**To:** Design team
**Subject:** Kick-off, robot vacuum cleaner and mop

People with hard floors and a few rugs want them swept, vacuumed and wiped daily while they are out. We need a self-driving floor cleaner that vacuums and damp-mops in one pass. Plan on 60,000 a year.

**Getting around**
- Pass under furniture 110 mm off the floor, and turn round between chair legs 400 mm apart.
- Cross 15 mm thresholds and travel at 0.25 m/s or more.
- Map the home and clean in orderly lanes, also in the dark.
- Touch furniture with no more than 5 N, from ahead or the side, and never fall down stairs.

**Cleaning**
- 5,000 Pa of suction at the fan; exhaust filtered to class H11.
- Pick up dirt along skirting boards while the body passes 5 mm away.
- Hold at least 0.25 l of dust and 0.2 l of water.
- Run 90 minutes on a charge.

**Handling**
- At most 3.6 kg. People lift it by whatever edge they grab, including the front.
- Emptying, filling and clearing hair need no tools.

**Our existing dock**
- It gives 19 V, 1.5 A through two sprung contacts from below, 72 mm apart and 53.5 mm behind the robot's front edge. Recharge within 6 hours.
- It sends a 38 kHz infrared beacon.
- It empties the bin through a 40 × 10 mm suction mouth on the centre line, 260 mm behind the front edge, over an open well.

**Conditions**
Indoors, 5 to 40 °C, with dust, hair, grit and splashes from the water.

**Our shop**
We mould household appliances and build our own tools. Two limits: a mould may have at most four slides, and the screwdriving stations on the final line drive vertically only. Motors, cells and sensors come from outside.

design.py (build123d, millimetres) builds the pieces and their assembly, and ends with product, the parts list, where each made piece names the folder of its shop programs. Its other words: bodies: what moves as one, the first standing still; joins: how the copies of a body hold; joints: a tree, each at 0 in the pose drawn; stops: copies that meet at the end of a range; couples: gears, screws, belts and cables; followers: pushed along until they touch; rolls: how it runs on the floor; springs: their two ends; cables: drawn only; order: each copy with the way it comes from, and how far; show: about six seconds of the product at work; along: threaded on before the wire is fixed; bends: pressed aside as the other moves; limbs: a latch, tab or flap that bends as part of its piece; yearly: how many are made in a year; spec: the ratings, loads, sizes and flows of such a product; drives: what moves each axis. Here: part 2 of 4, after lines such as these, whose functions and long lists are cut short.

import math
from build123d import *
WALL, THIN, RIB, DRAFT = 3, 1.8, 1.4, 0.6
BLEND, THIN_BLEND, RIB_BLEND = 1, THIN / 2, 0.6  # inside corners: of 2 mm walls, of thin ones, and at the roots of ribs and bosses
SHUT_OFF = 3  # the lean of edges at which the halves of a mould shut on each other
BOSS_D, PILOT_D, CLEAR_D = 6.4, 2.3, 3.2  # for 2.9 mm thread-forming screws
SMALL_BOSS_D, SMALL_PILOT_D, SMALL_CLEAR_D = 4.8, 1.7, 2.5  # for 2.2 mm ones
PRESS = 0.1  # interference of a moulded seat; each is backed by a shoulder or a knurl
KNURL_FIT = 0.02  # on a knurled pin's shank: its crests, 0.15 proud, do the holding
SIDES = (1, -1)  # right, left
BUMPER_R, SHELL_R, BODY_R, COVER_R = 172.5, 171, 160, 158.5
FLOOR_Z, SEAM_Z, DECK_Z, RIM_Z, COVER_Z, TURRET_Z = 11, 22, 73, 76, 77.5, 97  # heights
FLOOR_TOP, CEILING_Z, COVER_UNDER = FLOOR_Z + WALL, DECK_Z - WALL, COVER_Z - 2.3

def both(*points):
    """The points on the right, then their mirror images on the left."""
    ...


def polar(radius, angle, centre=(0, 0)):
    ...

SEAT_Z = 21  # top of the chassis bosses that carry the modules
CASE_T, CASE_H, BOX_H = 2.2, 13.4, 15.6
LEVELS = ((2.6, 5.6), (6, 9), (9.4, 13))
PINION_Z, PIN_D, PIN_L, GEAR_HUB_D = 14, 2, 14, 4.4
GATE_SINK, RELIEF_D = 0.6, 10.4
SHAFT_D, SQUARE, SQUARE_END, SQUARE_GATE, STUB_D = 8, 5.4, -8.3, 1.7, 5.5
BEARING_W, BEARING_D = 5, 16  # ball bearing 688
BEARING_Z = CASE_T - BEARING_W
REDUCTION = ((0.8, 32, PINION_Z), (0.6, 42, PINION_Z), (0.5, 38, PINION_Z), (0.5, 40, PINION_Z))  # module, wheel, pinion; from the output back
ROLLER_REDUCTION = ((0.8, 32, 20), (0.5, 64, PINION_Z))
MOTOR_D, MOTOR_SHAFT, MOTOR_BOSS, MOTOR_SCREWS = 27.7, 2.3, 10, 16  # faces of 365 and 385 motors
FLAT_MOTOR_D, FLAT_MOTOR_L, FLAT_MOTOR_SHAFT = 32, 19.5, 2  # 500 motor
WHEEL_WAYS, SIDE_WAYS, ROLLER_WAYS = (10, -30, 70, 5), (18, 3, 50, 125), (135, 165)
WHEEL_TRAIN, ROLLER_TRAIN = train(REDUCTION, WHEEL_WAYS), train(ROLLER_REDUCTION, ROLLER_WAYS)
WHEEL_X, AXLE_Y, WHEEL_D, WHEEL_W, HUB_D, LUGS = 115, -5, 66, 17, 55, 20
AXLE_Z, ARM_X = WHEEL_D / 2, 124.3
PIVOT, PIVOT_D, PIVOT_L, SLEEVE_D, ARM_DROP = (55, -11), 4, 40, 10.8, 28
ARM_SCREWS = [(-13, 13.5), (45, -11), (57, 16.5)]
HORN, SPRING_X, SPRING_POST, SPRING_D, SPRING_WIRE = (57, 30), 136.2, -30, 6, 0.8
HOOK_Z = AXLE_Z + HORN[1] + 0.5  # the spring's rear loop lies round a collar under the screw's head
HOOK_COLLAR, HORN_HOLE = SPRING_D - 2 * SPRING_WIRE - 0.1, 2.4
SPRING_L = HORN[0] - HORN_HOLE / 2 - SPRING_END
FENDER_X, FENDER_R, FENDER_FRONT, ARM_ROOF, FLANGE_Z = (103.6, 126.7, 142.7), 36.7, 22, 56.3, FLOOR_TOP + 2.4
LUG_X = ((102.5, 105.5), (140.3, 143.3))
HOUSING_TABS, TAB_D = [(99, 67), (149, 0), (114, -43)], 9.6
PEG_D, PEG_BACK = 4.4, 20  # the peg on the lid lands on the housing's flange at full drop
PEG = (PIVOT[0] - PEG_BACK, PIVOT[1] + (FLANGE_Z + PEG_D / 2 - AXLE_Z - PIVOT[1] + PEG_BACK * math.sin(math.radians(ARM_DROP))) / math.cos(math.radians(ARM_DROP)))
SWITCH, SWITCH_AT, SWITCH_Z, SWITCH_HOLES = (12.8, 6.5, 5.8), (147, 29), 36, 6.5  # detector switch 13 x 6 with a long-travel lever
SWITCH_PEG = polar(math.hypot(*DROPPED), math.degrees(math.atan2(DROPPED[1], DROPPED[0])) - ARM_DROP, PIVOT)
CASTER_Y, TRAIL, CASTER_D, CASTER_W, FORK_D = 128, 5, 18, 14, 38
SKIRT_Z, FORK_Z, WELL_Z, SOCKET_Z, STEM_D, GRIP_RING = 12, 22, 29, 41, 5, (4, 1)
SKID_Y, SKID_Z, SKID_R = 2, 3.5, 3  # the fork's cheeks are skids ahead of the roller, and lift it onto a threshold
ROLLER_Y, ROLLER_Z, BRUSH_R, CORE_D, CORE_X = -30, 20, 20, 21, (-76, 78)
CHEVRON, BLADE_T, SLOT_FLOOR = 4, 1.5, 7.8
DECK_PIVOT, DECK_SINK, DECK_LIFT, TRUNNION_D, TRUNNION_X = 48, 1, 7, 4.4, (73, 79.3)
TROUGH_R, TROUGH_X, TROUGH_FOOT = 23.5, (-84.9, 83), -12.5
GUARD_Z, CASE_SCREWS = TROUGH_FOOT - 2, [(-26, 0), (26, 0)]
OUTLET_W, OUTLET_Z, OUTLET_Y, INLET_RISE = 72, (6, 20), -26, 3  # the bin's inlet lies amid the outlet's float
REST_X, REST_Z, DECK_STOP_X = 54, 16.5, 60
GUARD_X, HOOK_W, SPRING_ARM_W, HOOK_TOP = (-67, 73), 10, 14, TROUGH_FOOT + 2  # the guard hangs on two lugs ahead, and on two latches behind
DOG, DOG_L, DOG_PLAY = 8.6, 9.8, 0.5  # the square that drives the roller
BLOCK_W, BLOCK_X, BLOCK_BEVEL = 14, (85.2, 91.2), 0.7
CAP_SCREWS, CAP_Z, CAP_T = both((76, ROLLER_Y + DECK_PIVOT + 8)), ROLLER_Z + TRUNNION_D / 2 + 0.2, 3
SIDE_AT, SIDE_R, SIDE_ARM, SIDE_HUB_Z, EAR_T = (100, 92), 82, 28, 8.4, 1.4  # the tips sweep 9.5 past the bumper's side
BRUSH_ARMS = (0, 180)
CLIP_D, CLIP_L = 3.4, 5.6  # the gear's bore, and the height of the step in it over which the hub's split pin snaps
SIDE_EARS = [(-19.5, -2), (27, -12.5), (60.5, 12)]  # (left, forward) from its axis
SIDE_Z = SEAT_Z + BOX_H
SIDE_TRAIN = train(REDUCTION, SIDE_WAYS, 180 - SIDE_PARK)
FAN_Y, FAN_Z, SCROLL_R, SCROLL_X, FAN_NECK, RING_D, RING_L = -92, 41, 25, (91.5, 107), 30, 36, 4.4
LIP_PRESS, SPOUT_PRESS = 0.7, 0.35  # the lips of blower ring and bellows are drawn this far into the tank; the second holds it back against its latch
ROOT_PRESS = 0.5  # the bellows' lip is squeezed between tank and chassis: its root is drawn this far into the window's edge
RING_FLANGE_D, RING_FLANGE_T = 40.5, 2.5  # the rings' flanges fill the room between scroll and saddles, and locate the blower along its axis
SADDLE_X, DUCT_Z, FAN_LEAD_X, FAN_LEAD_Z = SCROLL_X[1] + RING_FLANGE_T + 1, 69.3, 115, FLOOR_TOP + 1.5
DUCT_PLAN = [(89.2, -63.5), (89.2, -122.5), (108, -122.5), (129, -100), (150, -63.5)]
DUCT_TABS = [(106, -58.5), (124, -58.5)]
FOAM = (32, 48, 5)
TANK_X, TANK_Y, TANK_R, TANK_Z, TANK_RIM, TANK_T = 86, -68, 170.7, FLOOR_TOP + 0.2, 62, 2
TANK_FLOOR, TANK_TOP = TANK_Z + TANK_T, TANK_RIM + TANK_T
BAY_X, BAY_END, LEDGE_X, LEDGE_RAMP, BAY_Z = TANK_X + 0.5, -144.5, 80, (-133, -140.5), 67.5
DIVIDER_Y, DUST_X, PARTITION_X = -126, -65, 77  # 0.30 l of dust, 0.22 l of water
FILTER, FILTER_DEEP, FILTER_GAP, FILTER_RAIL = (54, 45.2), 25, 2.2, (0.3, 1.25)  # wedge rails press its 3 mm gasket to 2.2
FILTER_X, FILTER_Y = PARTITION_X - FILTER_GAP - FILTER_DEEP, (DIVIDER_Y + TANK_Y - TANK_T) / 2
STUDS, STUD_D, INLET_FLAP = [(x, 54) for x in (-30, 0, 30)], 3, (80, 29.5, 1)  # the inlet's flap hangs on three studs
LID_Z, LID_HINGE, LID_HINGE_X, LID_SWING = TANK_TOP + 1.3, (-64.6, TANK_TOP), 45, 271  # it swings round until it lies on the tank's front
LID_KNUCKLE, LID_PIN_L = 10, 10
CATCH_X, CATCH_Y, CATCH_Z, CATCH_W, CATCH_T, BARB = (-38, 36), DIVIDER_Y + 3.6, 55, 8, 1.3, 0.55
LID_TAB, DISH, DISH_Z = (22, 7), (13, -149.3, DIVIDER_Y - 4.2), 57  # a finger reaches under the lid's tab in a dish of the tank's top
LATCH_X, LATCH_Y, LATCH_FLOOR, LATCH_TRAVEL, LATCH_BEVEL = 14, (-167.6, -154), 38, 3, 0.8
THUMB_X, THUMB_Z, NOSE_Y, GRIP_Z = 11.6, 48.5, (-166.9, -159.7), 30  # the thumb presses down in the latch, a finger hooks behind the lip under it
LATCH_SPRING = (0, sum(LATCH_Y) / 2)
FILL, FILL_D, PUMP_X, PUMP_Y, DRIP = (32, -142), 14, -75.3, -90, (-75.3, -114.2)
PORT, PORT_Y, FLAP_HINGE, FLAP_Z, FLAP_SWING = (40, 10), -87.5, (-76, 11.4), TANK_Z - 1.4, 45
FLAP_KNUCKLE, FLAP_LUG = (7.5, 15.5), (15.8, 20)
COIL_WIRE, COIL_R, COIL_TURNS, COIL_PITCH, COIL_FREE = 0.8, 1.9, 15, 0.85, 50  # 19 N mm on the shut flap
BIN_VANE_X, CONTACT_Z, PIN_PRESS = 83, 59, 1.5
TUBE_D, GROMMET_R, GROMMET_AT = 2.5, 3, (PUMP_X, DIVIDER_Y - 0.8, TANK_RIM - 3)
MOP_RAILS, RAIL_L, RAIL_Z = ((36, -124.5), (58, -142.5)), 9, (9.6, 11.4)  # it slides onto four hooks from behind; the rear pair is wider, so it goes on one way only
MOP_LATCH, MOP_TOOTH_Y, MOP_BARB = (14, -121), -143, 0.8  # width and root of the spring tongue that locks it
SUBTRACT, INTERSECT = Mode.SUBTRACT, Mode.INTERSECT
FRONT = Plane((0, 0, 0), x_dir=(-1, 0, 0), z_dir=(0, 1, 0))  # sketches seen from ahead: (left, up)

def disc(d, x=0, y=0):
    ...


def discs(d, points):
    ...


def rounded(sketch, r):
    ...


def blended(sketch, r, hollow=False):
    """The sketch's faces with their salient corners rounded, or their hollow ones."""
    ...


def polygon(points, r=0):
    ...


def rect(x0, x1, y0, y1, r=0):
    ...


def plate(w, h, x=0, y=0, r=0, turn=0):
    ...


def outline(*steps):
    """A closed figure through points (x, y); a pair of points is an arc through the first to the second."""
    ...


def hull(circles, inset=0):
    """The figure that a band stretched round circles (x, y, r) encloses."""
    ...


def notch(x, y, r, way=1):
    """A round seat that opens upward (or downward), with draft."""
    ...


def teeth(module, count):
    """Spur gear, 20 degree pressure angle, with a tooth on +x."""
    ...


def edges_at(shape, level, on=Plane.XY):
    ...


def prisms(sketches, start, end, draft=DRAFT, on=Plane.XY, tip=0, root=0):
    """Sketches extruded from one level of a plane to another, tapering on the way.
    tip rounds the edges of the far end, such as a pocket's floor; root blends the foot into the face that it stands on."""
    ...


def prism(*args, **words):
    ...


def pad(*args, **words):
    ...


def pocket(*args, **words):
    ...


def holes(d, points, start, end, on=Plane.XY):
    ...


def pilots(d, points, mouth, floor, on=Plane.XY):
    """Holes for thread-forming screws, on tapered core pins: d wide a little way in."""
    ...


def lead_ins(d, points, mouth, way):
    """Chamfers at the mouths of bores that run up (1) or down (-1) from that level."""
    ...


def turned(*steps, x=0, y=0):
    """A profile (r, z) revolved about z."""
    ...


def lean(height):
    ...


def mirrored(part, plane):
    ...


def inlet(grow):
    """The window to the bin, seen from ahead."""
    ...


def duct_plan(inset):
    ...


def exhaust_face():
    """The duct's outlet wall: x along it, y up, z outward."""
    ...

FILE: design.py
def duct_room():
    """Inside of the duct, open toward the bay's wall and at the outlet."""
    wall = exhaust_face()
    mouth = prism(plate(FOAM[0] - 2.4, 10, y=1), 0, FOAM[1] - 2, SHUT_OFF, Plane(wall.origin, wall.x_dir))
    open_side = rect(BAY_X - 2, DUCT_PLAN[0][0] + 6, DUCT_PLAN[1][1] + THIN, DUCT_PLAN[0][1] - THIN)
    return prism(duct_plan(THIN) + open_side, FLOOR_TOP, DUCT_Z - THIN, tip=THIN_BLEND) + mouth


def tabs(points):
    """Caps that drop over the chassis' bosses."""
    pad(discs(TAB_D, points), FLOOR_TOP, SEAT_Z + 2)
    pocket(discs(BOSS_D + 0.3, points), FLOOR_TOP, SEAT_Z)
    lead_ins(BOSS_D + 0.45, points, FLOOR_TOP, 1)
    holes(CLEAR_D, points, SEAT_Z, SEAT_Z + 2)


def lead_notch():
    """Open at the foot, so that the duct drops over the blower's lead."""
    return prism(plate(3.6, 6, FAN_LEAD_X, DUCT_PLAN[0][1] - 1), FLOOR_TOP, FAN_LEAD_Z + 1.7, SHUT_OFF)


def make_blower_duct():
    under = DUCT_Z - THIN
    with BuildPart() as duct:
        pad(duct_plan(0), FLOOR_TOP, DUCT_Z)
        add(duct_room(), mode=SUBTRACT)
        pocket(polygon([(BAY_X, FLOOR_TOP), (BAY_X + 3.8, FLOOR_TOP), (BAY_X, FLOOR_TOP + 3.8)]), 0, TANK_R, 0, Plane.XZ)  # clears the blend at the foot of the bay's wall
        eave = rect(BAY_X + 0.3, BAY_X + 6, FAN_Y - RING_D / 2, FAN_Y + RING_D / 2)
        pad(eave, under, DUCT_Z, 0)
        outer, inner = prisms([plate(2.1, RING_D, BAY_X + 1.35, FAN_Y), plate(2.1, RING_D - 2, SADDLE_X, FAN_Y)], under, FAN_Z + 8, root=THIN_BLEND)  # press the blower's rubber rings down
        rings = prism(disc(RING_D, FAN_Y, FAN_Z), BAY_X, SADDLE_X + 3, 0, Plane.YZ)
        add([(outer & prism(eave, DUCT_Z, FAN_Z, 0)) - rings, inner - rings])
        add(lead_notch(), mode=SUBTRACT)
        tabs(DUCT_TABS)
        pad([plate(2.4, 2.4, x, y - TAB_D / 2) for x, y in DUCT_TABS], FLOOR_TOP, SEAT_Z + 2)
    return duct.part


def make_exhaust_foam():
    with BuildPart() as foam:
        pad(plate(*FOAM[:2], y=FOAM[1] / 2, r=1), 0, FOAM[2], 0)
    return foam.part


def make_blower_ring():
    """A mount with its flange on the scroll and a lip toward +z; the one on the inlet seals against the tank."""
    inner, outer, tip = FAN_NECK / 2 - 0.4, RING_D / 2 + 0.2, SCROLL_X[0] - TANK_X + lean(TANK_RIM - FAN_Z) + LIP_PRESS
    rim = RING_FLANGE_D / 2
    flange = (rim, 0), (rim, RING_FLANGE_T - 0.6), (rim - 0.6, RING_FLANGE_T), (outer, RING_FLANGE_T)
    with BuildPart() as ring:
        add(turned((inner, 0), *flange, (outer, RING_L - 0.3), (inner + 1.6, RING_L - 0.3), (inner + 1.3, RING_L + 0.1), (outer - 0.3, tip - 0.6), (outer - 0.9, tip), (inner, RING_L)))
    return ring.part


# ---------------------------------------------------------------- Gears and gearboxes
def pinion(shaft):
    with BuildPart() as gear:
        pad(teeth(REDUCTION[3][0], PINION_Z), LEVELS[0][0], LEVELS[0][1] + 0.2, 0)
        holes(shaft - PRESS, [(0, 0)], 0, BOX_H)  # pressed on the knurled shaft
    return gear.part


def make_motor_pinion():
    return pinion(MOTOR_SHAFT)


def make_side_brush_pinion():
    return pinion(FLAT_MOTOR_SHAFT)


def cluster(wheel, wheel_level, small, small_level):
    """A wheel and a pinion in one, with a hub that fills the gearbox from wall to lid."""
    with BuildPart() as gear:
        pad(teeth(*wheel), *wheel_level, 0)
        pad(teeth(*small), *small_level, 0)
        if wheel_level != LEVELS[1]:  # a wheel that runs beside wall or lid has its gate's scar sunk
            free = wheel_level[wheel_level > small_level]
            pocket(disc(10) - disc(GEAR_HUB_D), free, free + math.copysign(GATE_SINK, small_level[0] - wheel_level[0]), 0)
        pad(disc(GEAR_HUB_D), min(wheel_level + small_level), CASE_T + 0.15)
        pad(disc(GEAR_HUB_D), max(wheel_level + small_level), CASE_H - 0.15)
        holes(PIN_D + 0.14, [(0, 0)], 0, BOX_H)
    return gear.part


def make_first_gear():
    return cluster(REDUCTION[3][:2], LEVELS[0], REDUCTION[2][::2], (LEVELS[0][1], LEVELS[1][1] + 0.2))


def make_second_gear():
    return cluster(REDUCTION[2][:2], LEVELS[1], REDUCTION[1][::2], (LEVELS[1][1], LEVELS[2][1]))


def make_third_gear():
    return cluster(REDUCTION[1][:2], LEVELS[2], REDUCTION[0][::2], (LEVELS[0][0], LEVELS[2][0]))


def make_roller_gear():
    with BuildPart() as gear:
        add(cluster(ROLLER_REDUCTION[1][:2], LEVELS[2], ROLLER_REDUCTION[0][::2], (LEVELS[0][0], LEVELS[2][0])))
        pocket(disc(10) - disc(5.2), CASE_T, LEVELS[2][1] - 2.5)
    return gear.part


def output_wheel():
    pad(teeth(*REDUCTION[0][:2]), LEVELS[0][0], LEVELS[1][1], 0)
    pocket(disc(19) - disc(SHAFT_D), LEVELS[1][1], LEVELS[0][0] + 2.6)


def make_output_gear():
    with BuildPart() as gear:
        output_wheel()
        pad(disc(SHAFT_D + 2.4), LEVELS[0][0], CASE_T, 0)  # bears on the inner ring
        pad(disc(SHAFT_D + PRESS), CASE_T, BEARING_Z + 0.4, 0)
        pad(disc(SHAFT_D + PRESS), BEARING_Z + 0.4, BEARING_Z, 30)
        pad(plate(SQUARE, SQUARE, r=0.6), BEARING_Z, SQUARE_END)
        pad(disc(SHAFT_D), LEVELS[1][1], CASE_H - 0.2)
        pad(disc(STUB_D), CASE_H - 0.2, BOX_H - 0.2, 0)
        pilots(PILOT_D, [(0, 0)], SQUARE_END, 1.5)
        pocket(disc(3.1), BOX_H, 1.5)
    return gear.part


def square_socket(mouth, floor):
    """For the output gear; the scar of its gate lies free in whichever corner it comes."""
    pocket(plate(SQUARE + 0.1, SQUARE + 0.1, r=0.5), mouth, floor)
    holes(1.8, both((SQUARE_GATE, SQUARE_GATE), (SQUARE_GATE, -SQUARE_GATE)), floor, floor + math.copysign(GATE_SINK, floor - mouth))


def make_side_brush_gear():
    end = SIDE_Z - SIDE_HUB_Z
    with BuildPart() as gear:
        output_wheel()
        pad(disc(SHAFT_D + 2.4), LEVELS[0][0], CASE_T + 0.15, 0)
        pad(disc(SHAFT_D + 2.4), LEVELS[0][0], LEVELS[1][1])  # runs against the lid's boss
        pad(disc(STUB_D + 1), CASE_T + 0.15, 0.2, 0)
        pad(disc(SHAFT_D), LEVELS[1][1], end - 4.6)
        pad(plate(SQUARE, SQUARE, r=0.6), end - 4.6, end)
        holes(CLIP_D, [(0, 0)], end, end - CLIP_L)
        pocket(disc(4.6), 0, end - CLIP_L, 0.3)  # its floor is the step that holds the hub
    return gear.part


def case_circles(shafts, stages):
    """Room for each wheel, and for the motor's screws."""
    return [(x, y, module * (count / 2 + 1) + 0.9 + THIN) for (x, y, _), (module, count, _) in zip(shafts, stages)] + [(*shafts[-1][:2], 14)]


def motor_screws(shafts, ways):
    return [polar(MOTOR_SCREWS / 2, ways[-1] + side * 90, shafts[-1][:2]) for side in SIDES]


def gate_reliefs(shafts, face, way):
    """Rings sunk in a wall or lid, in which the scars of the gears' gates run free; the hubs bear on the lands inside."""
    pocket([disc(RELIEF_D, x, y) - disc(GEAR_HUB_D, x, y) for x, y, _ in shafts], face, face + way * GATE_SINK, 0)


def gear_tub(circles, shafts, ways):
    """The open case, with the motor's seat and the gear pins' holes."""
    pad(hull(circles), CASE_H, 0)
    pocket(hull(circles, THIN), CASE_H, CASE_T, tip=THIN_BLEND)
    holes(MOTOR_BOSS + 0.1, shafts[-1:], 0, CASE_T)
    lead_ins(MOTOR_BOSS + 0.1, shafts[-1:], 0, 1)
    holes(2.8, motor_screws(shafts, ways), 0, CASE_T)
    if shafts[3:-1]:
        gate_reliefs(shafts[3:-1], CASE_T, -1)
    holes(PIN_D + 0.04, shafts[1:-1], CASE_T, (BOX_H - PIN_L) / 2)  # the lid carries the pins' other ends, and shuts them in


def bearing_cup():
    pad(disc(BEARING_D + 3.8), 0, BEARING_Z - 1.6, root=THIN_BLEND)
    holes(BEARING_D - PRESS, [(0, 0)], CASE_T, BEARING_Z)
    lead_ins(BEARING_D, [(0, 0)], CASE_T, -1)
    holes(BEARING_D - 2.6, [(0, 0)], BEARING_Z, BEARING_Z - 1.6)


def lid_bosses(points):
    pad(discs(SMALL_BOSS_D, points), CASE_T, CASE_H - 1.5, root=RIB_BLEND)
    pilots(SMALL_PILOT_D + 0.2, points, CASE_H - 1.5, CASE_T + 2)  # wider in filled nylon


def gear_lid(circles, shafts, screws, keep_clear):
    """The lid: a lip centres it, and its screws are sunk."""
    pad(hull(circles), CASE_H, BOX_H, 0)
    x, y, r = circles[1]  # the wheel that runs next to the lid
    lip = hull(circles, THIN + 0.1) - hull(circles, THIN + 1.1) - disc(2 * r + 2, x, y) - discs(12, keep_clear)
    pad(lip, CASE_H, CASE_H - 1, 0)
    gate_reliefs(shafts[1:-1][:2], CASE_H, 1)
    holes(PIN_D + 0.1, shafts[1:-1], CASE_H, (BOX_H + PIN_L) / 2 + 0.1)
    lead_ins(PIN_D, shafts[1:-1], CASE_H, 1)
    if screws:
        pad(discs(6.6, screws), CASE_H, CASE_H - 1.5, 0)
        holes(4.6, screws, BOX_H, BOX_H - 2)
        holes(SMALL_CLEAR_D, screws, BOX_H, 0)
        holes(STUB_D + 0.2, [(0, 0)], CASE_H, BOX_H)


# ---------------------------------------------------------------- Wheel modules
ARM_CIRCLES = case_circles(WHEEL_TRAIN, REDUCTION) + [(*PIVOT, SLEEVE_D / 2 + 0.6), (*ARM_SCREWS[0], 5.6), (*ARM_SCREWS[2], 5.6)]


def make_right_wheel_arm():
    sleeve = LUG_X[0][1] + 0.3 - ARM_X
    with BuildPart() as arm:
        gear_tub(ARM_CIRCLES, WHEEL_TRAIN, WHEEL_WAYS)
        bearing_cup()
        lid_bosses(ARM_SCREWS)
        pad(disc(SLEEVE_D, *PIVOT), 0, sleeve)
        pad(disc(SLEEVE_D - 1, *PIVOT), CASE_T, CASE_H)
        pocket(disc(PIVOT_D + 0.8, *PIVOT), CASE_H, sleeve, 0.55)  # it bears on the pin at its narrow end, and in the lid
        pad(hull([(*HORN, 3.5), (HORN[0] + 3, HORN[1] - 12, 6.5)]) - hull(ARM_CIRCLES, 0.9), CASE_H, CASE_H - 3, 0)  # the spring hooks into this horn
        holes(HORN_HOLE, [HORN], CASE_H, CASE_H - 3)
    return arm.part


def make_left_wheel_arm():
    return mirrored(make_right_wheel_arm(), Plane.XY)


def make_right_arm_lid():
    with BuildPart() as lid:
        gear_lid(ARM_CIRCLES, WHEEL_TRAIN, ARM_SCREWS, [PIVOT] + ARM_SCREWS)
        holes(PIVOT_D + 0.2, [PIVOT], CASE_H, BOX_H)
        for peg, length in ((PEG, 3), (SWITCH_PEG, 7)):
            pad(disc(PEG_D, *peg), BOX_H, BOX_H + length, 0)
            holes(1.8, [peg], BOX_H + length, BOX_H)
    return lid.part


def make_left_arm_lid():
    return mirrored(make_right_arm_lid(), Plane.XY)


def fender_limit():
    """The wheel housing's open front leans back."""
    return prism(rect(BAY_X, BODY_R, -60, FENDER_FRONT), FLOOR_TOP, CEILING_Z, SHUT_OFF)


def fender(inset):
    """The wheel housing's outside or, with an inset, its room; y from the axle."""
    front = FENDER_FRONT + THIN
    arch = prism(hull([(0, AXLE_Z, FENDER_R), (0, 0, FENDER_R + 0.5), (40, AXLE_Z, FENDER_R - 0.1)], inset), 100, 130, 0, Plane.YZ)
    tyre = prism(rect(FENDER_X[0] + inset, FENDER_X[1] - inset, -50, front), FLOOR_TOP, CEILING_Z) & arch
    arm = prism(rect(120 + inset, FENDER_X[2] - inset, -38 + inset, front), FLOOR_TOP, ARM_ROOF - inset)
    closed = lambda edges: [edge for edge in edges if edge.center().Z > FLOOR_TOP + 1 and edge.center().Y < front - 1]
    sides, blend = tyre.faces().sort_by(Axis.X), THIN_BLEND if inset else 2
    return tyre.solid().fillet(blend, closed(sides[0].edges() + sides[-1].edges())) + arm.fillet(blend, closed(arm.edges()))


SWITCH_PIN, SWITCH_SCREW = ((SWITCH_AT[0] + side * SWITCH_HOLES / 2, SWITCH_AT[1]) for side in SIDES)


def make_right_wheel_housing():
    pivot, (inner, outer) = (PIVOT[0], AXLE_Z + PIVOT[1]), LUG_X
    outside = fender(0) & fender_limit()
    with BuildPart() as housing:
        add(outside)
        flange = polygon([(101.5, -40), (145, -40), (145, 20), (153, 24), (153, 32), (145, 42), (145, pivot[0] + 3), (outer[1], pivot[0] + 5), (outer[0], pivot[0] + 5),
                          (outer[0], 44), (140.9, 40), (140.9, FENDER_FRONT - 2), (105.4, FENDER_FRONT - 2), (105.4, 66), (101.5, 66)])
        pad(flange, FLOOR_TOP, FLANGE_Z, 0)
        fillet([edge for edge in edges_at(housing.part, FLANGE_Z) if edge.center().Y < FENDER_FRONT - 2 and edge.distance_to(outside) < 0.01], THIN_BLEND)
        valley = prism(rect(FENDER_X[0], FENDER_X[1] - lean(ARM_ROOF - FLOOR_TOP), -50, 50), ARM_ROOF, ARM_ROOF + 1, root=THIN_BLEND)  # between the arch and the arm's roof
        add(valley & prism(rect(FENDER_X[1] - 3.6, SPRING_X, -26.5, FENDER_FRONT), FLOOR_TOP, CEILING_Z, SHUT_OFF))
        add(fender(THIN), mode=SUBTRACT)
        lug = prism(hull([(*pivot, 4.4), (pivot[0] - 0.5, FLOOR_TOP, 5.2)]), 100, 145, 0, Plane.YZ)
        add([side & lug for side in prisms([rect(a + 0.05, b - 0.1, 40, 70) for a, b in LUG_X], FLANGE_Z, 30)])
        pad(rect(FENDER_X[0] + 0.1, FENDER_X[0] + 1.7, FENDER_FRONT - 1.5, pivot[0] - 2), FLANGE_Z, pivot[1] - 0.5)  # braces the inner lug
        brace = [(142, 14), (145, 14), (145, pivot[0] + 3), (142.6, pivot[0] + 3), (142.6, pivot[0] - 4), (143.4, pivot[0] - 4), (143.4, 21), (142, 21)]
        add(prism(polygon(brace), FLANGE_Z, pivot[1] + 4, root=0.5) & prism(flange, FLOOR_TOP, ARM_ROOF, 0))  # braces the outer lug, clear of the arm's pegs
        holes(PIVOT_D - KNURL_FIT, [pivot], inner[0], outer[1] + 2, Plane.YZ)
        pad([plate(2.4, 4, 144.6, HOUSING_TABS[1][1]), plate(4, 2.4, HOUSING_TABS[2][0], -38.6)], FLOOR_TOP, FLANGE_Z, 0)
        tabs(HOUSING_TABS)
        pad(rect(FENDER_X[1] - 1.2, FENDER_X[2] - 1.2, ARM_SCREWS[0][0] - 1.8, ARM_SCREWS[0][0]), ARM_ROOF - THIN, AXLE_Z + ARM_SCREWS[0][1] + 5.65, 0)  # the arm's upper stop
        post = [(SPRING_X, SPRING_POST)]
        pad(discs(BOSS_D, post), ARM_ROOF, HOOK_Z - 1, root=RIB_BLEND)
        pad(discs(BOSS_D - 1.4, post), ARM_ROOF - THIN, HOOK_Z - 11.5)
        pad(discs(HOOK_COLLAR, post), HOOK_Z - 1, HOOK_Z, 0)
        pilots(PILOT_D, post, HOOK_Z, HOOK_Z - 10.2)
        # The drop switch lies on two posts, held by a moulded pin and a screw
        pad([disc(4, *SWITCH_PIN), disc(4, *SWITCH_SCREW), plate(SWITCH_HOLES, RIB + 0.4, *SWITCH_AT)], FLANGE_Z, SWITCH_Z, root=RIB_BLEND)
        pad(disc(1.9, *SWITCH_PIN), SWITCH_Z, SWITCH_Z + 3, 0)
        pilots(1.35, [SWITCH_SCREW], SWITCH_Z, SWITCH_Z - 4.6)
    return housing.part


def make_left_wheel_housing():
    return mirrored(make_right_wheel_housing(), Plane.YZ)


def hub_rim():
    half = WHEEL_W / 2
    return turned((0, -half), (HUB_D / 2 - lean(half), -half), (HUB_D / 2, 0), (HUB_D / 2 - lean(half), half), (0, half))


def make_wheel_hub():
    """+z toward the arm."""
    half, nose = WHEEL_W / 2, ARM_X + BEARING_Z - WHEEL_X
    with BuildPart() as hub:
        add(hub_rim())
        pocket(disc(HUB_D - 4), half, 1, tip=BLEND)
        sectors = disc(HUB_D - 4) - disc(13) - [plate(HUB_D, RIB, turn=a) for a in (0, 60, 120)]
        pocket(blended(sectors, BLEND + 0.2) + [disc(9.6)], -half, -1, tip=BLEND)
        pad(disc(SHAFT_D + 2.4), 1, nose, root=BLEND)
        square_socket(nose, 1)
        holes(CLEAR_D, [(0, 0)], -1, 1)
    return hub.part


def make_tyre():
    half, r, base = WHEEL_W / 2, WHEEL_D / 2, WHEEL_D / 2 - 1.8
    with BuildPart() as tyre:
        for side in SIDES:  # two staggered rows of lugs
            steps = []
            for k in range(LUGS):
                a = (k + (side < 0) / 2) * 360 / LUGS
                steps += [polar(base, a - 6.4), polar(r, a - 5.4), (polar(r, a), polar(r, a + 5.4)), polar(base, a + 6.4)]
            pad(outline(*steps), 0, side * half)
        add(hub_rim(), mode=SUBTRACT)
    return tyre.part


def coil(outer, wire, length):
    with BuildPart() as spring:
        pad(disc(outer) - disc(outer - 2 * wire), 0, length, 0)
    return spring.part


def make_suspension_spring():
    return coil(SPRING_D, SPRING_WIRE, SPRING_L)


# ---------------------------------------------------------------- Caster
def make_caster_fork():
    axle, inner = (-TRAIL, CASTER_D / 2), CASTER_W / 2 + 0.5
    cheeks = [rect(s * inner, s * (inner + 2.4), -20, 20) for s in SIDES]
    with BuildPart() as fork:
        pad(disc(FORK_D), SKIRT_Z, FORK_Z, tip=THIN + THIN_BLEND)
        pocket(blended(disc(FORK_D - 2 * THIN) - cheeks, THIN_BLEND + 0.2), SKIRT_Z, FORK_Z - 2, tip=THIN_BLEND)
        side = prism(hull([(*axle, 4), (SKID_Y, SKID_Z + SKID_R, SKID_R), (-13, 17, 5), (13, 17, 5)]), -12, 12, 0, Plane.YZ) & prism(disc(FORK_D - 1.6), 0, SKIRT_Z, 0)
        add([cheek & side for cheek in prisms(cheeks, SKIRT_Z, 0)])
        holes(3 - KNURL_FIT, [axle], -11, 11, Plane.YZ)
        pad(disc(STEM_D + 4.4), FORK_Z, WELL_Z - 1, root=BLEND)
        holes(STEM_D - KNURL_FIT, [(0, 0)], WELL_Z - 1, FORK_Z - 2)
    return fork.part


def make_caster_roller():
    half, r = CASTER_W / 2, CASTER_D / 2
    with BuildPart() as roller:
        add(turned((1.6, -half), (r - 1.4, -half), ((r, 0), (r - 1.4, half)), (1.6, half)))
        for side in SIDES:
            pocket(disc(12) - disc(6.4), side * half, side * 1)
    return roller.part


def stem_profile():
    """(r, z) of the caster's stem before its groove is rolled."""
    r, foot, top = STEM_D / 2, FORK_Z - 1.5, SOCKET_Z + 3.5
    return [(0, foot), (r - 0.3, foot), (r, foot + 0.3), (r, WELL_Z - 1), (r + 1.7, WELL_Z - 1), (r + 1.7, WELL_Z), (r, WELL_Z), (r, top - 0.3), (r - 0.3, top), (0, top)]


STEM_GROOVE = (GRIP_RING[0], SOCKET_Z + 0.1, SOCKET_Z + 1.8)  # its O-ring springs out over the socket, so the caster pulls out for cleaning


def make_caster_stem():
    with BuildPart() as stem:
        add(turned(*stem_profile()))
        pocket(disc(STEM_D + 1) - disc(STEM_GROOVE[0]), *STEM_GROOVE[1:], 0)
    return stem.part


# ---------------------------------------------------------------- Brush deck
ROLLER_LID_SCREWS = [(14, 14), (-DECK_PIVOT + 9, 0.5), (-26, 32)]
ROLLER_CIRCLES = case_circles(ROLLER_TRAIN, ROLLER_REDUCTION) + [(-DECK_PIVOT, 0, 7), (CASE_SCREWS[1][0], 0, 5.6), (*ROLLER_LID_SCREWS[0], 5.6),
    (*ROLLER_LID_SCREWS[2], 5.6)]


def outlet(grow):
    return plate(OUTLET_W + 2 * grow, OUTLET_Z[1] - OUTLET_Z[0] + 2 * grow, 0, sum(OUTLET_Z) / 2, 3 + grow)


def trough(section):
    return prism(section, TROUGH_X[0], TROUGH_X[1] + 5, 0, Plane.YZ)


def above_foot(edges):
    return [edge for edge in edges if edge.center().Z > TROUGH_FOOT + 1]

def trough_room():
    room = (trough(notch(0, 0, TROUGH_R - 2, -1)) & prism(rect(TROUGH_X[0] - 5, TROUGH_X[1], -30, 30), TROUGH_FOOT, 30)).solid()
    return room.fillet(BLEND, above_foot(room.faces().sort_by(Axis.X)[-1].edges()))


def make_brush_housing():
    """Origin on the roller's axis; the mould parts at that level."""
    (left, right), r = TROUGH_X, TROUGH_R
    split = lambda sketch, up, down: prism(sketch, 0, up) + prism(sketch, 0, down)
    with BuildPart() as housing:
        arch = outline((0.15 - r, TROUGH_FOOT), (r - 0.15, TROUGH_FOOT), (r, 0), ((0, r), (-r, 0)))
        add(trough(arch) & split(rect(left - 5, right + 2, -30, 30), 30, TROUGH_FOOT))
        add(split(rect(right, BLOCK_X[1] + 3, -BLOCK_W / 2 - 2.2, BLOCK_W / 2 + 2.2), BLOCK_W / 2 + 2, TROUGH_FOOT))
        root = [edge for edge in housing.edges() if all(abs(end.X - right - 2) < 0.5 and abs(end.Y) < BLOCK_W for end in edge.vertices())]
        fillet(above_foot(root), BLEND)
        pad(outlet(THIN), -6, OUTLET_Y, DRAFT, FRONT)
        pad(discs(BOSS_D, CASE_SCREWS), left, left + 10, 0, Plane.YZ)
        add(split(rect(TRUNNION_X[1], TRUNNION_X[1] + 3, r - 1, DECK_PIVOT + 4), 5, -5))  # trailing arm
        pad(disc(TRUNNION_D, DECK_PIVOT, 0), TRUNNION_X[0], TRUNNION_X[1] + 1, 0, Plane.YZ)
        lug = polygon([(r - 1.5, TROUGH_FOOT), (r + 2.1, TROUGH_FOOT), (r + 2.1, HOOK_TOP - 0.7), (r + 1.7, HOOK_TOP - 0.2), (r + 0.2, HOOK_TOP - 0.2), (r + 0.05, 0), (r - 1.5, 0)])
        latch = polygon([(-y, z) for y, z in ((r - 1.5, 0), (r, 0), (r + 0.06, 4), (r + 2.5, 4), (r + 2.75, GUARD_Z), (r + 4, GUARD_Z), (r + 5.05, HOOK_TOP - 0.7),
            (r + 5.05, HOOK_TOP), (r + 4, HOOK_TOP), (r + 4, 6), (r - 1.5, 6))])  # a square barb of 0.8: a finger presses its end forward with 6 N
        for x in GUARD_X:
            pad(lug, x - HOOK_W / 2, x + HOOK_W / 2, 0, Plane.YZ)
            add(prism(latch, x - SPRING_ARM_W, x + SPRING_ARM_W, 0, Plane.YZ) & split(plate(SPRING_ARM_W, 70, x), 7, GUARD_Z))
        pad([rect(x - 4, x + 4, TANK_Y - ROLLER_Y + 0.5, 1 - r) for x in (REST_X, -REST_X)], 0, -2, 0)  # land on the chassis' sill when the robot is lifted
        add(trough_room(), mode=SUBTRACT)
        pocket(outlet(0), OUTLET_Y, -4, DRAFT, FRONT)
        flare = prism(rect(BLOCK_X[0] - 0.2, BLOCK_X[1] + 0.2, -BLOCK_W, BLOCK_W), BLOCK_W / 2, TROUGH_FOOT, -2.2)  # 7.9 at its mouth, so that the block tilts out
        seat = (flare & prism(rect(right, BLOCK_X[1] + 2, -BLOCK_W / 2 - 0.3, BLOCK_W / 2 + 0.3), TROUGH_FOOT, BLOCK_W / 2)).solid()
        add(seat.fillet(THIN_BLEND, above_foot(seat.edges())), mode=SUBTRACT)
        pocket(notch(0, 0, 3, -1), right - 1, BLOCK_X[0], 0, Plane.YZ)
        pilots(PILOT_D, CASE_SCREWS, left, left + 8.5, Plane.YZ)
    return housing.part


def make_roller_gear_case():
    pivot = (-DECK_PIVOT, 0)
    with BuildPart() as case:
        gear_tub(ROLLER_CIRCLES, ROLLER_TRAIN, ROLLER_WAYS)
        bearing_cup()
        lid_bosses(ROLLER_LID_SCREWS)
        holes(CLEAR_D, CASE_SCREWS, 0, CASE_T)
        shoulder, tip = (x + TROUGH_X[0] for x in TRUNNION_X[::-1])
        pad(disc(7.6, *pivot), 0, shoulder, root=THIN_BLEND)
        pad(disc(TRUNNION_D, *pivot), shoulder, tip, 0)
        pocket(disc(3.6, *pivot), CASE_T, shoulder + 2)
    return case.part


def make_roller_gear_lid():
    with BuildPart() as lid:
        gear_lid(ROLLER_CIRCLES, ROLLER_TRAIN, ROLLER_LID_SCREWS, ROLLER_LID_SCREWS)
    return lid.part


def make_pivot_cap():
    """Its screw at the origin; it covers the trunnion behind it."""
    with BuildPart() as cap:
        pad(plate(BOSS_D, 16, 0, -4.6, 2), 0, CAP_T, 0)
        holes(CLEAR_D, [(0, 0)], 0, CAP_T)
    return cap.part


BLADE_L = (CORE_X[1] - CORE_X[0]) / 2 - 3
BLADE_SKEW = math.degrees(math.asin(2 * CHEVRON / BLADE_L))
BLADE_PLACES = [Pos(sum(CORE_X) / 2 + side * (BLADE_L / 2 + 0.3), 0) * Rot(0, 0, side * BLADE_SKEW) for side in SIDES]  # the two legs of a chevron


def blade_slot(turn):
    """The chevron slot that looks that way about the roller's axis."""
    return [Rot(turn, 0, 0) * place * prism(plate(BLADE_L + 1.6, BLADE_T + 0.1), SLOT_FLOOR, CORE_D, 0) for place in BLADE_PLACES]


def make_roller_core():
    with BuildPart() as core:
        pad(disc(CORE_D), *CORE_X, 0, Plane.YZ)
        for end in CORE_X:
            pocket(disc(14), end, sum(CORE_X) / 2, 0.55, Plane.YZ)
        add([s for turn in range(0, 360, 90) for s in blade_slot(turn)], mode=SUBTRACT)
    return core.part


def roller_cap():
    """z = 0 on the core's end, the spigot toward -z."""
    pad(disc(CORE_D + 6), 0, 2, 0)  # keeps hair from the bearing
    pad(disc(14), 0, -8, 0.55)


def make_roller_drive_cap():
    with BuildPart() as cap:
        roller_cap()
        pad(disc(15), 2, 3)
        socket = plate(DOG + DOG_PLAY, DOG + DOG_PLAY, r=1.2)
        pocket(socket, 1.2, -4.4)
        pocket(socket, 1.2, 3, -10)  # flared, so that the roller tilts out at its other end
        pocket(disc(10.4), -8, -6)
    return cap.part


def make_roller_dog():
    """Screwed on the output gear's square; it reaches 6.7 into the roller."""
    seat, band = BEARING_Z - SQUARE_END, DOG_L - 1.4
    with BuildPart() as dog:
        pad(plate(DOG, DOG, r=1.5), 0, band)
        pad(dog.faces().sort_by(Axis.Z)[-1].moved(Pos(0, 0, -band)), band, DOG_L, 10)
        square_socket(0, seat)
        holes(CLEAR_D, [(0, 0)], seat, DOG_L)
        holes(5.9, [(0, 0)], seat + 1.7, DOG_L)
    return dog.part


def make_roller_idle_cap():
    with BuildPart() as cap:
        roller_cap()
        pocket(disc(10.8) - disc(6.6), -8, 0)
        holes(3 - KNURL_FIT, [(0, 0)], 2, -6)
    return cap.part


def make_roller_blade():
    with BuildPart() as blade:
        pad(rect(-BLADE_L / 2, BLADE_L / 2, SLOT_FLOOR, BRUSH_R - 0.7, 0.5), -BLADE_T / 2, BLADE_T / 2, 0)
    return blade.part


def make_bristle_strip():
    with BuildPart() as strip:
        pad(rect(-BLADE_L / 2, BLADE_L / 2, SLOT_FLOOR, SLOT_FLOOR + 3), -BLADE_T / 2, BLADE_T / 2, 0)
        tufts = [(k - 7) * BLADE_L / 15 for k in range(15)]
        tips = [math.sqrt(BRUSH_R ** 2 - (2 * CHEVRON * abs(x) / BLADE_L + 0.6) ** 2) for x in tufts]  # trimmed round
        pad([polygon([(x - 1, SLOT_FLOOR + 3), (x + 1, SLOT_FLOOR + 3), (x + 1.9, tip), (x - 1.9, tip)]) for x, tip in zip(tufts, tips)], -0.6, 0.6, 0)
    return strip.part


def make_bearing_block():
    thick = BLOCK_X[1] - BLOCK_X[0]
    with BuildPart() as block:
        pad(plate(BLOCK_W, BLOCK_W, r=2), BLOCK_BEVEL, thick)
        chamfer(edges_at(block.part, thick), BLOCK_BEVEL)
        pad(plate(BLOCK_W, BLOCK_W, r=2), BLOCK_BEVEL, 0, 45)  # both bevels clear the blends of its seat
        holes(7 - PRESS, [(0, 0)], 0, 3)  # ball bearing 683
        lead_ins(7, [(0, 0)], 0, 1)
        holes(5.6, [(0, 0)], 3, thick)
        pocket(discs(2.2, both((4.3, 4.3), (4.3, -4.3))), thick, 1.6)
    return block.part


def guard_windows():
    """Openings under the two hooks, and under the two bars that the latches catch."""
    hooks = [rect(x - HOOK_W / 2 - 0.4, x + HOOK_W / 2 + 0.4, TROUGH_R + 0.3, TROUGH_R + 2.4) for x in GUARD_X]
    return hooks + [rect(x - SPRING_ARM_W / 2 - 0.4, x + SPRING_ARM_W / 2 + 0.4, -TROUGH_R - 8, -TROUGH_R - 0.6) for x in GUARD_X]


def make_brush_guard():
    r, top, half = TROUGH_R, HOOK_TOP + 2.2, SPRING_ARM_W / 2 + 2.4
    with BuildPart() as guard:
        pad(rect(TROUGH_X[0] + 1.4, BLOCK_X[1] + 3.5, -r - 7, r + 6, 3), TROUGH_FOOT, GUARD_Z, 30)  # bevelled to ride over edges
        for x in GUARD_X:
            pad(rect(x - HOOK_W / 2, x + HOOK_W / 2, r + 0.6, r + 4.3), TROUGH_FOOT, top)
            pad(rect(x - half, x + half, -r - 6.7, -r - 0.2), TROUGH_FOOT, top)  # its cheeks keep the guard on its hooks
            pocket(rect(x - half + 2, x + half - 2, -r - 4.25, -r), top, HOOK_TOP, 0)
        pocket(guard_windows(), GUARD_Z, HOOK_TOP + 0.05)
        pocket(rect(CORE_X[0] - 3, CORE_X[1] + 3, -16, 16, 2), TROUGH_FOOT, GUARD_Z, 0)
        pocket([rect(x - half + 2, x + half - 2, -r - 1, -r) for x in GUARD_X], top, TROUGH_FOOT, 0)
        pad(plate(2.2, 10, sum(BLOCK_X) / 2), TROUGH_FOOT, -BLOCK_W / 2 - 0.05)  # keeps the bearing block up
        pad(plate(150, 1.6, 0, 2.9 - r), TROUGH_FOOT, TROUGH_FOOT + 2.5, 0)
    return guard.part


SCRAPER = [(-7, 0), (-7, -1.2), (-3.2, -1.2), (-0.4, -5.5), (0.6, -4.9), (-1.6, 0)]  # (forward, up) from the rear edge of the guard's window


def make_scraper():
    with BuildPart() as scraper:
        pad(polygon(SCRAPER), *CORE_X, 0, Plane.YZ)
    return scraper.part


NECK_Z = ROLLER_Y + OUTLET_Y - TANK_Y - 4
LIP_ROOT_Z = NECK_Z + 1.8 - ROOT_PRESS
LIP_Z = NECK_Z + 4 + lean(TANK_RIM - ROLLER_Z - INLET_RISE - sum(OUTLET_Z) / 2) + SPOUT_PRESS
BELLOWS_OUTSIDE = ((-2.4, 2.9, 0), (-0.2, 2.9, 0), (2.6, 11, 0.5), (4.8, 11, 0.5), (NECK_Z - 0.8, 2.3, 1), (LIP_ROOT_Z, 2.3, 1), (LIP_Z, 6.9, 1))
BELLOWS_INSIDE = ((-2.4, THIN - 0.05, 0), (0.3, THIN - 0.05, 0), (3.2, 10.1, 0.5), (4.2, 10.1, 0.5), (NECK_Z - 1.4, 1.3, 1), (LIP_ROOT_Z + 0.4, 1.3, 1), (LIP_Z, 5.4, 1))


def bellows_form(sections):
    """Lofted through (z, how far beyond the outlet, share of the rise)."""
    return Solid.make_loft([(Pos(0, share * INLET_RISE, z) * outlet(grow)).outer_wire() for z, grow, share in sections], ruled=True)


def make_bellows():
    """z = 0 on the outlet's mouth, +z toward the tank: a cuff, one deep fold, a neck that buttons into the chassis' window, and a lip whose root bears on its edge.
    The fold is 0.8 thick, of 30 Shore A: it shears with 0.5 N a millimetre as the deck floats."""
    with BuildPart() as bellows:
        add(bellows_form(BELLOWS_OUTSIDE))
        add(bellows_form(BELLOWS_INSIDE), mode=SUBTRACT)
    return bellows.part


# ---------------------------------------------------------------- Side brush
SIDE_CIRCLES = case_circles(SIDE_TRAIN, REDUCTION)


def ear_plan():
    middle = SIDE_TRAIN[1][:2]
    return [hull([(x, y, 4), ((x + middle[0]) / 2, (y + middle[1]) / 2, 6)]) - hull(SIDE_CIRCLES, 0.9) for x, y in SIDE_EARS]


def make_side_brush_case():
    with BuildPart() as case:
        gear_tub(SIDE_CIRCLES, SIDE_TRAIN, SIDE_WAYS)
        pad(ear_plan(), CASE_H, CASE_H - EAR_T, 0)
        holes(CLEAR_D, SIDE_EARS, CASE_H, CASE_H - EAR_T)
        holes(STUB_D + 1.2, [(0, 0)], 0, CASE_T)
    return case.part


def make_side_brush_lid():
    with BuildPart() as lid:
        gear_lid(SIDE_CIRCLES, SIDE_TRAIN, [], SIDE_TRAIN[:1])
        pad(ear_plan(), CASE_H, BOX_H, 0)
        holes(CLEAR_D, SIDE_EARS, CASE_H, BOX_H)
        pad(disc(12.2), BOX_H, SIDE_Z - SIDE_HUB_Z - 4.7)
        pad(disc(9.8), CASE_H, LEVELS[1][1] + 0.2)
        pocket(disc(SHAFT_D + 0.2), LEVELS[1][1], SIDE_Z - FLOOR_Z)
    return lid.part


def tuft_grooves():
    return prisms([plate(16, 3, *polar(SIDE_ARM - 5, a), turn=a) for a in BRUSH_ARMS], 4, 6.4, 0)


def make_side_brush_hub():
    """z from the floor."""
    root, top, step = SIDE_HUB_Z - 2, SIDE_HUB_Z + 4.4, SIDE_HUB_Z + CLIP_L
    with BuildPart() as hub:
        pad(disc(24), 4, 7)
        pad([plate(SIDE_ARM - 8, 5.8, *polar(SIDE_ARM / 2 + 4, a), 1.5, a) for a in BRUSH_ARMS], 4, 7.8)
        pad(disc(SHAFT_D + 2.6), 7, top)
        pocket(plate(SQUARE + 0.1, SQUARE + 0.1, r=0.5), top, SIDE_HUB_Z)
        holes(6.4, [(0, 0)], 4, root)
        pocket(plate(4.4, 2.2), SIDE_HUB_Z, root, 0)  # opens the mould under the barbs
        pad(disc(CLIP_D - 0.2), root, step + 1.8)
        barb = turned((0, step - 0.25), (1.34, step - 0.25), (2, step + 0.3), (2, step + 0.6), (1.3, step + 1.8), (0, step + 1.8))
        add(barb & prism(plate(5, 1.8), step - 1, step + 2, 0))  # ramped both ways: about 8 N pull the hub off
        pocket(plate(0.8, 4), step + 2, SIDE_HUB_Z, 0)
        add(tuft_grooves(), mode=SUBTRACT)
    return hub.part


def make_side_brush_tuft():
    """Drawn as the floor bends it."""
    with BuildPart() as tuft:
        loft([Plane.YZ.offset(x) * rect(-w / 2, w / 2, low, high)
            for x, w, low, high in ((SIDE_ARM - 13, 3, 4, 6.4), (SIDE_ARM + 1, 3, 4, 6.4), (SIDE_R, 7, 0, 1.2))], ruled=True)
    return tuft.part


# ---------------------------------------------------------------- Tank and mop
def tank_plan(inset, x=(-200, 200), y=(-200, 0), r=2):
    """The tank's outline, or the part of it between those limits."""
    return rounded(rect(max(x[0], inset - TANK_X), min(x[1], TANK_X - inset), y[0], min(y[1], TANK_Y - inset)) & disc(2 * (TANK_R - inset)), r)


def rim_notches():
    """For the thumb on the latch, and for the pump's contact pads."""
    thumb, pads = rect(-THUMB_X - 0.3, THUMB_X + 0.3, -200, LATCH_Y[0] + 1), rect(PUMP_X - 5.15, PUMP_X + 5.15, TANK_Y - 4, 0)
    return [prism(thumb, TANK_RIM, THUMB_Z - LATCH_TRAVEL - 2.3), prism(pads, TANK_RIM, CONTACT_Z - 3)]


def rail_groove(x, y, side, reach=10):
    """The room in a hook under the tank: open to the side and, with a lead-in, to the rear."""
    rear, front, lip = y - RAIL_L / 2, y + RAIL_L / 2, RAIL_Z[1]
    mouth = polygon([(front, TANK_Z), (front, lip), (rear + 2, lip), (rear - 1, lip - 1.2), (rear - 1, TANK_Z)])
    beside = rect(rear - 1, front, RAIL_Z[0] - 3, TANK_Z)
    return prism(mouth, side * (x + 2.2), side * (x + 5.5), 0, Plane.YZ) + prism(beside, side * (x + 5.5), side * (x + reach), 0, Plane.YZ)


def stud_holes(reach=1):
    """In the tank's front wall; the studs' heads lie sunk."""
    return [prism(disc(STUD_D, *at), TANK_Y - 1, TANK_Y - 4, 0, FRONT) + prism(disc(STUD_D + 2, *at), TANK_Y + reach, TANK_Y - 1.1, 0, FRONT) for at in STUDS]


def make_tank():
    behind, well = DIVIDER_Y - 1.6, (LATCH_X + 0.5, LATCH_Y[1] + 0.5)
    with BuildPart() as tank:
        pad(tank_plan(0, r=3), TANK_RIM, TANK_Z)
        guide = FILTER_X - FILTER_RAIL[0] - 2 * lean(TANK_RIM - TANK_FLOOR)
        guides = [plate(1.2, 7.6, guide - 0.6, y) for y in (TANK_Y - TANK_T, DIVIDER_Y)]  # the filter wedges behind these
        dust = tank_plan(TANK_T, (DUST_X, PARTITION_X), (DIVIDER_Y, 0), 0) - guides
        clean = tank_plan(TANK_T, (PARTITION_X + 1.6, 200), (DIVIDER_Y, 0))
        pump = tank_plan(TANK_T, (-200, DUST_X - 1.6), (DIVIDER_Y, 0))
        water = tank_plan(TANK_T, y=(-200, behind)) - rect(-well[0] - 1.6, well[0] + 1.6, -200, well[1] + 1.6, 2)
        pocket([*blended(dust, BLEND + 0.6), clean, pump, *blended(water, BLEND + 0.6)], TANK_RIM, TANK_FLOOR, tip=BLEND)
        latch = tank_plan(TANK_T, (-well[0], well[0]), (-200, well[1]), BLEND + 0.4)
        pocket(latch, TANK_RIM, LATCH_FLOOR, tip=BLEND)
        pocket(latch, TANK_Z, LATCH_FLOOR - TANK_T, tip=BLEND)  # finger grip
        pocket(rect(1.5 - well[0], well[0] - 1.5, -200, LATCH_Y[0] + 2), TANK_Z, GRIP_Z)
        add(rim_notches(), mode=SUBTRACT)
        pad(disc(5.4, *LATCH_SPRING) - disc(2.6, *LATCH_SPRING), LATCH_FLOOR, LATCH_FLOOR + 2)
        pad(plate(5, RIB, FILTER_X - 5.5, FILTER_Y), TANK_FLOOR, TANK_FLOOR + 8, root=RIB_BLEND)  # a filter that is upside down lands on this with its tab
        pocket(inlet(1.3), TANK_Y + 1, TANK_Y - 4, 0, FRONT)
        add(stud_holes(), mode=SUBTRACT)
        holes(FAN_NECK - 3, [(FAN_Y, FAN_Z)], PARTITION_X - 1, TANK_X + 1, Plane.YZ)
        pocket(notch(*GROMMET_AT[::2], GROMMET_R), -GROMMET_AT[1] - 2, -GROMMET_AT[1] + 2, 0, Plane.XZ)
        pad(disc(2.2, *DRIP), TANK_FLOOR + 2, TANK_FLOOR + 6, 0)  # the other tube is stretched over this nozzle
        pad(disc(3.4, *DRIP), TANK_FLOOR, TANK_FLOOR + 2, 0)
        holes(1, [DRIP], TANK_FLOOR + 6, TANK_Z)
        for side in SIDES:
            pad(hull([(*FLAP_HINGE, 2.4), (FLAP_HINGE[0], TANK_Z + 1, 2.6)]) & rect(-90, 0, 0, TANK_Z), side * FLAP_LUG[0], side * FLAP_LUG[1], 0, Plane.YZ)
        holes(PIN_D - KNURL_FIT, [FLAP_HINGE], -FLAP_LUG[1], FLAP_LUG[1], Plane.YZ)
        tooth = polygon([(MOP_TOOTH_Y - 0.2, TANK_Z), (MOP_TOOTH_Y - 0.25, RAIL_Z[1]), (MOP_TOOTH_Y - 1.2, RAIL_Z[1]), (MOP_TOOTH_Y - 7, TANK_Z)])
        lead_in = polygon([(TANK_Y + 0.5, TANK_Z + 2.5), (TANK_Y - 2, TANK_Z), (TANK_Y + 0.5, TANK_Z)])
        for side in SIDES:
            pocket(lead_in, side * (LEDGE_X - 4), side * BAY_X, 0, Plane.YZ)  # leads it onto the ledges
            pad(tooth, side * 2, side * 4, 0, Plane.YZ)  # the mop's tongue locks ahead of these
            for x, y in MOP_RAILS:
                pad(rect(side * x, side * (x + 7.8), y - RAIL_L / 2, y + RAIL_L / 2 + THIN), TANK_Z, RAIL_Z[0], root=THIN_BLEND)
                add(rail_groove(x, y, side), mode=SUBTRACT)
        pocket(plate(*PORT, 0, PORT_Y, 3), TANK_FLOOR, TANK_Z, 0)
    return tank.part


def make_inlet_flap():
    """z = 0 on the inside of the bin's front wall. The air lifts it with about 90 Pa; it falls back and keeps the dust in."""
    (wide, long, thick), studs = INLET_FLAP, [(x, 0) for x, _ in STUDS]
    with BuildPart() as flap:
        pad(rect(-wide / 2, wide / 2, -long, 3.5, 2), 0, thick, 0)
        pad(plate(wide - 4, 6, r=1), thick, thick + 0.8, 0)
        pad(discs(STUD_D, studs), 0, -1, 0)
        pad(discs(STUD_D + 1.2, studs), -1, -1.9, 35)
    return flap.part


def make_tube_grommet():
    """z along the tube; it is squeezed by 0.35 all round, between its notch and the tank's top."""
    seal = lambda r: outline((r, GROMMET_R + 0.35), (-r, GROMMET_R + 0.35), (-r, 0), ((0, -r), (r, 0)))
    with BuildPart() as grommet:
        pad(seal(GROMMET_R + 0.35), -2, 0.9, 0)
        pad(seal(GROMMET_R + 1.4), 0.9, 2, 0)
        holes(TUBE_D, [(0, 0)], -2, 2)
    return grommet.part


def lid_plan(grow):
    """The opening over the dust chamber and the filter."""
    return rect(DUST_X + 6 - grow, PARTITION_X + grow, DIVIDER_Y + 0.6 - grow, TANK_Y - 2.6 + grow, max(0.3, grow))


def weld_lines(width):
    """Over the middle of every wall of the tank."""
    half = width / 2
    wall = lambda x0, x1, y0, y1: rect(x0 - half, x1 + half, y0 - half, y1 + half)
    divider, pump, clean, front, x, y = DIVIDER_Y - 0.8, DUST_X - 0.8, PARTITION_X + 0.9, TANK_Y - 1, LATCH_X + 1.3, LATCH_Y[1] + 1.3
    return [tank_plan(1 - half, r=2 + half) - tank_plan(1 + half, r=2 - half), wall(1.1 - TANK_X, TANK_X - 1.1, divider, divider), wall(pump, pump, divider, front - 0.1),
            wall(clean, clean, divider, front - 0.1), wall(-x, x, y, y), *[wall(s * x, s * x, 2.2 - TANK_R, y) for s in SIDES]]


def make_tank_top(welded=True):
    """As welded, or as moulded: with an energy director, 0.4 proud, that melts and fills the flash trap it stands in."""
    with BuildPart() as top:
        pad(tank_plan(0, r=3), TANK_TOP, TANK_RIM, 0)
        pad(tank_plan(0, r=3) & rect(-200, 200, -200, DIVIDER_Y - 4), TANK_TOP, TANK_TOP + 3, 0)
        pocket(tank_plan(THIN, r=1.2), TANK_TOP + 3, TANK_TOP, 0, tip=THIN_BLEND)  # leaves a rim round the rear
        for side in SIDES:  # lips that locate it for welding
            lip = [tank_plan(TANK_T + inset, sorted((side * (LATCH_X + 5 + inset), side * 200)), (-200, DIVIDER_Y - 1.6 - inset), 2.4 - inset) for inset in (0.2, 1.4)]
            pad(lip[0] - lip[1] - plate(12, 11, *GROMMET_AT[:2]), TANK_RIM, TANK_RIM - 1.5, 0)
        half, rear, front = DISH
        pad(rect(-half - 1.6, half + 1.6, rear - 1.6, front + 1.6, 4.6), TANK_RIM, DISH_Z - 1.6, tip=2.4, root=0.8)
        pocket(rect(-half, half, rear, front, 3), TANK_TOP, DISH_Z, tip=0.8)
        noses = [rect(s * (THUMB_X - 0.2), s * (LATCH_X + 0.1), NOSE_Y[0] - 0.3, NOSE_Y[1] + 0.2) for s in SIDES]
        pocket([lid_plan(0), disc(FILL_D, *FILL), *noses], TANK_TOP, TANK_RIM, 0)
        keeper = polygon([(DIVIDER_Y + 0.2, TANK_TOP), (DIVIDER_Y + 0.4, CATCH_Z), (CATCH_Y - 0.2, CATCH_Z), (CATCH_Y - 1.6, TANK_TOP)])  # the lid's catches hook under these
        add([prism(keeper, x - CATCH_W, x + CATCH_W, 0, Plane.YZ) & prism(plate(CATCH_W + 3, 20, x, CATCH_Y), TANK_TOP, CATCH_Z) for x in CATCH_X])
        lug = hull([(*LID_HINGE, 2.8), (TANK_Y - 1, TANK_TOP - 1, 1)]) - rect(-80, TANK_Y + 0.4, TANK_TOP, 80) - rect(-80, TANK_Y + 0.1, 0, TANK_RIM)
        for side in SIDES:
            pad(lug, side * LID_HINGE_X, side * (LID_HINGE_X + LID_PIN_L / 2), 0, Plane.YZ)
        holes(PIN_D - KNURL_FIT, [LID_HINGE], -60, 60, Plane.YZ)
        vane = [(BIN_VANE_X + s * x, TANK_Y + y) for s in SIDES for x, y in ((1, -1), (1, 4), (0.35, 8))[::s]]
        pad(polygon(vane), TANK_TOP, TANK_RIM, 0)  # breaks the bin sensor's beam; its point finds the slot
        if not welded:
            pocket(weld_lines(1.4), TANK_RIM, TANK_RIM + 0.3, 0)
            pad(weld_lines(1), TANK_RIM + 0.3, TANK_RIM - 0.4, 30)
            add(rim_notches(), mode=SUBTRACT)
    return top.part


def make_dust_lid():
    (y, z), face, tip = LID_HINGE, LID_Z + THIN, CATCH_Y - 0.2 - BARB
    with BuildPart() as lid:
        pad(lid_plan(2.4), LID_Z, face, 0)
        pad(rect(-LID_TAB[0] / 2, LID_TAB[0] / 2, DIVIDER_Y - 1.8 - LID_TAB[1], DIVIDER_Y + 2, 3), LID_Z, face, 0)  # finger tab
        pad([rect(DUST_X + 9, PARTITION_X - 3, rib - RIB / 2, rib + RIB / 2) for rib in (TANK_Y - 10, CATCH_Y + 4)], LID_Z, TANK_RIM + 0.1)  # stiffen it, and keep the filter down
        catch = polygon([(CATCH_Y - 0.1, LID_Z), (CATCH_Y, CATCH_Z + 0.2), (tip, CATCH_Z - 0.7), (tip, CATCH_Z - 1), (CATCH_Y + 0.4, CATCH_Z - 3),
                         (CATCH_Y + CATCH_T - 0.15, CATCH_Z - 3), (CATCH_Y + CATCH_T, LID_Z)])  # ramped both ways: 11 N lift it off
        add([prism(catch, x - CATCH_W, x + CATCH_W, 0, Plane.YZ) & prism(plate(CATCH_W, 20, x, CATCH_Y), LID_Z, CATCH_Z - 4) for x in CATCH_X])
        knuckle = disc(5.6, y, z) + rect(y - 2.8, y, z, LID_Z) + rect(TANK_Y - 1, y, LID_Z, face)
        for side in SIDES:
            pad(knuckle, side * (LID_HINGE_X - LID_KNUCKLE - 0.3), side * (LID_HINGE_X - 0.3), 0, Plane.YZ)
        holes(PIN_D + 0.2, [LID_HINGE], -60, 60, Plane.YZ)
    return lid.part


def make_lid_seal():
    """2 mm of foam, squeezed to 1.3."""
    with BuildPart() as seal:
        pad(lid_plan(2.2) - lid_plan(-1), 0, -2, 0)
    return seal.part


def make_fill_plug():
    """z = 0 on the tank's top."""
    r = FILL_D / 2
    with BuildPart() as plug:
        add(turned((0, 1.5), (r + 3, 1.5), (r + 3, 0), (r + 0.35, 0), (r + 0.35, -3.5), (r - 0.6, -5), (r - 1.8, -5), (r - 2, 0), (0, 0)))
        pad(rect(r, r + 9, -3, 3, 1.5), 0, 1.5, 0)
        holes(1.3, [(0, 0)], 0, 1.5)  # vent
    return plug.part


def make_emptying_flap():
    """A sprung door under the port: the blower sucks it shut, the dock sucks it open."""
    (y, z), rear = FLAP_HINGE, PORT_Y - PORT[1] / 2 - 3.4
    tail = (y + (TANK_Z - z - 1) / math.sin(math.radians(FLAP_SWING)), z, 1)  # meets the tank's floor when it is wide open
    with BuildPart() as flap:
        pad(rect(-PORT[0] / 2 - 3.4, PORT[0] / 2 + 3.4, rear, y - 3, 2), FLAP_Z, FLAP_Z - THIN, 0)
        for side in SIDES:
            pad(hull([(y, z, 2.2), tail, (y - 5, z + 0.4, 1)]) & rect(-90, 0, 0, FLAP_Z) + disc(4.4, y, z), side * FLAP_KNUCKLE[0], side * FLAP_KNUCKLE[1], 0, Plane.YZ)
        holes(PIN_D + 0.2, [FLAP_HINGE], -30, 30, Plane.YZ)
    return flap.part


def make_flap_seal():
    """2 mm of soft foam, squeezed to 1.4."""
    with BuildPart() as seal:
        pad(plate(PORT[0] + 6.2, PORT[1] + 6.2, r=2) - plate(*PORT, r=3), 0, 2, 0)
    return seal.part


def flap_legs():
    """Of the torsion spring, about the hinge in (y, z): where each leg leaves the coil, its tip, and its heading. One lies under the flap, one under the tank."""
    legs = []
    for heading, level in ((-6, FLAP_Z - THIN - COIL_WIRE / 2), (50, TANK_Z - COIL_WIRE / 2 * math.cos(math.radians(50)))):
        root = polar(COIL_R, heading - 90)
        legs.append((root, polar((level - FLAP_HINGE[1] - root[1]) / math.sin(math.radians(heading)), heading, root), heading))
    return legs


COIL_L = COIL_PITCH * (COIL_TURNS + (flap_legs()[1][2] - flap_legs()[0][2]) / 360)
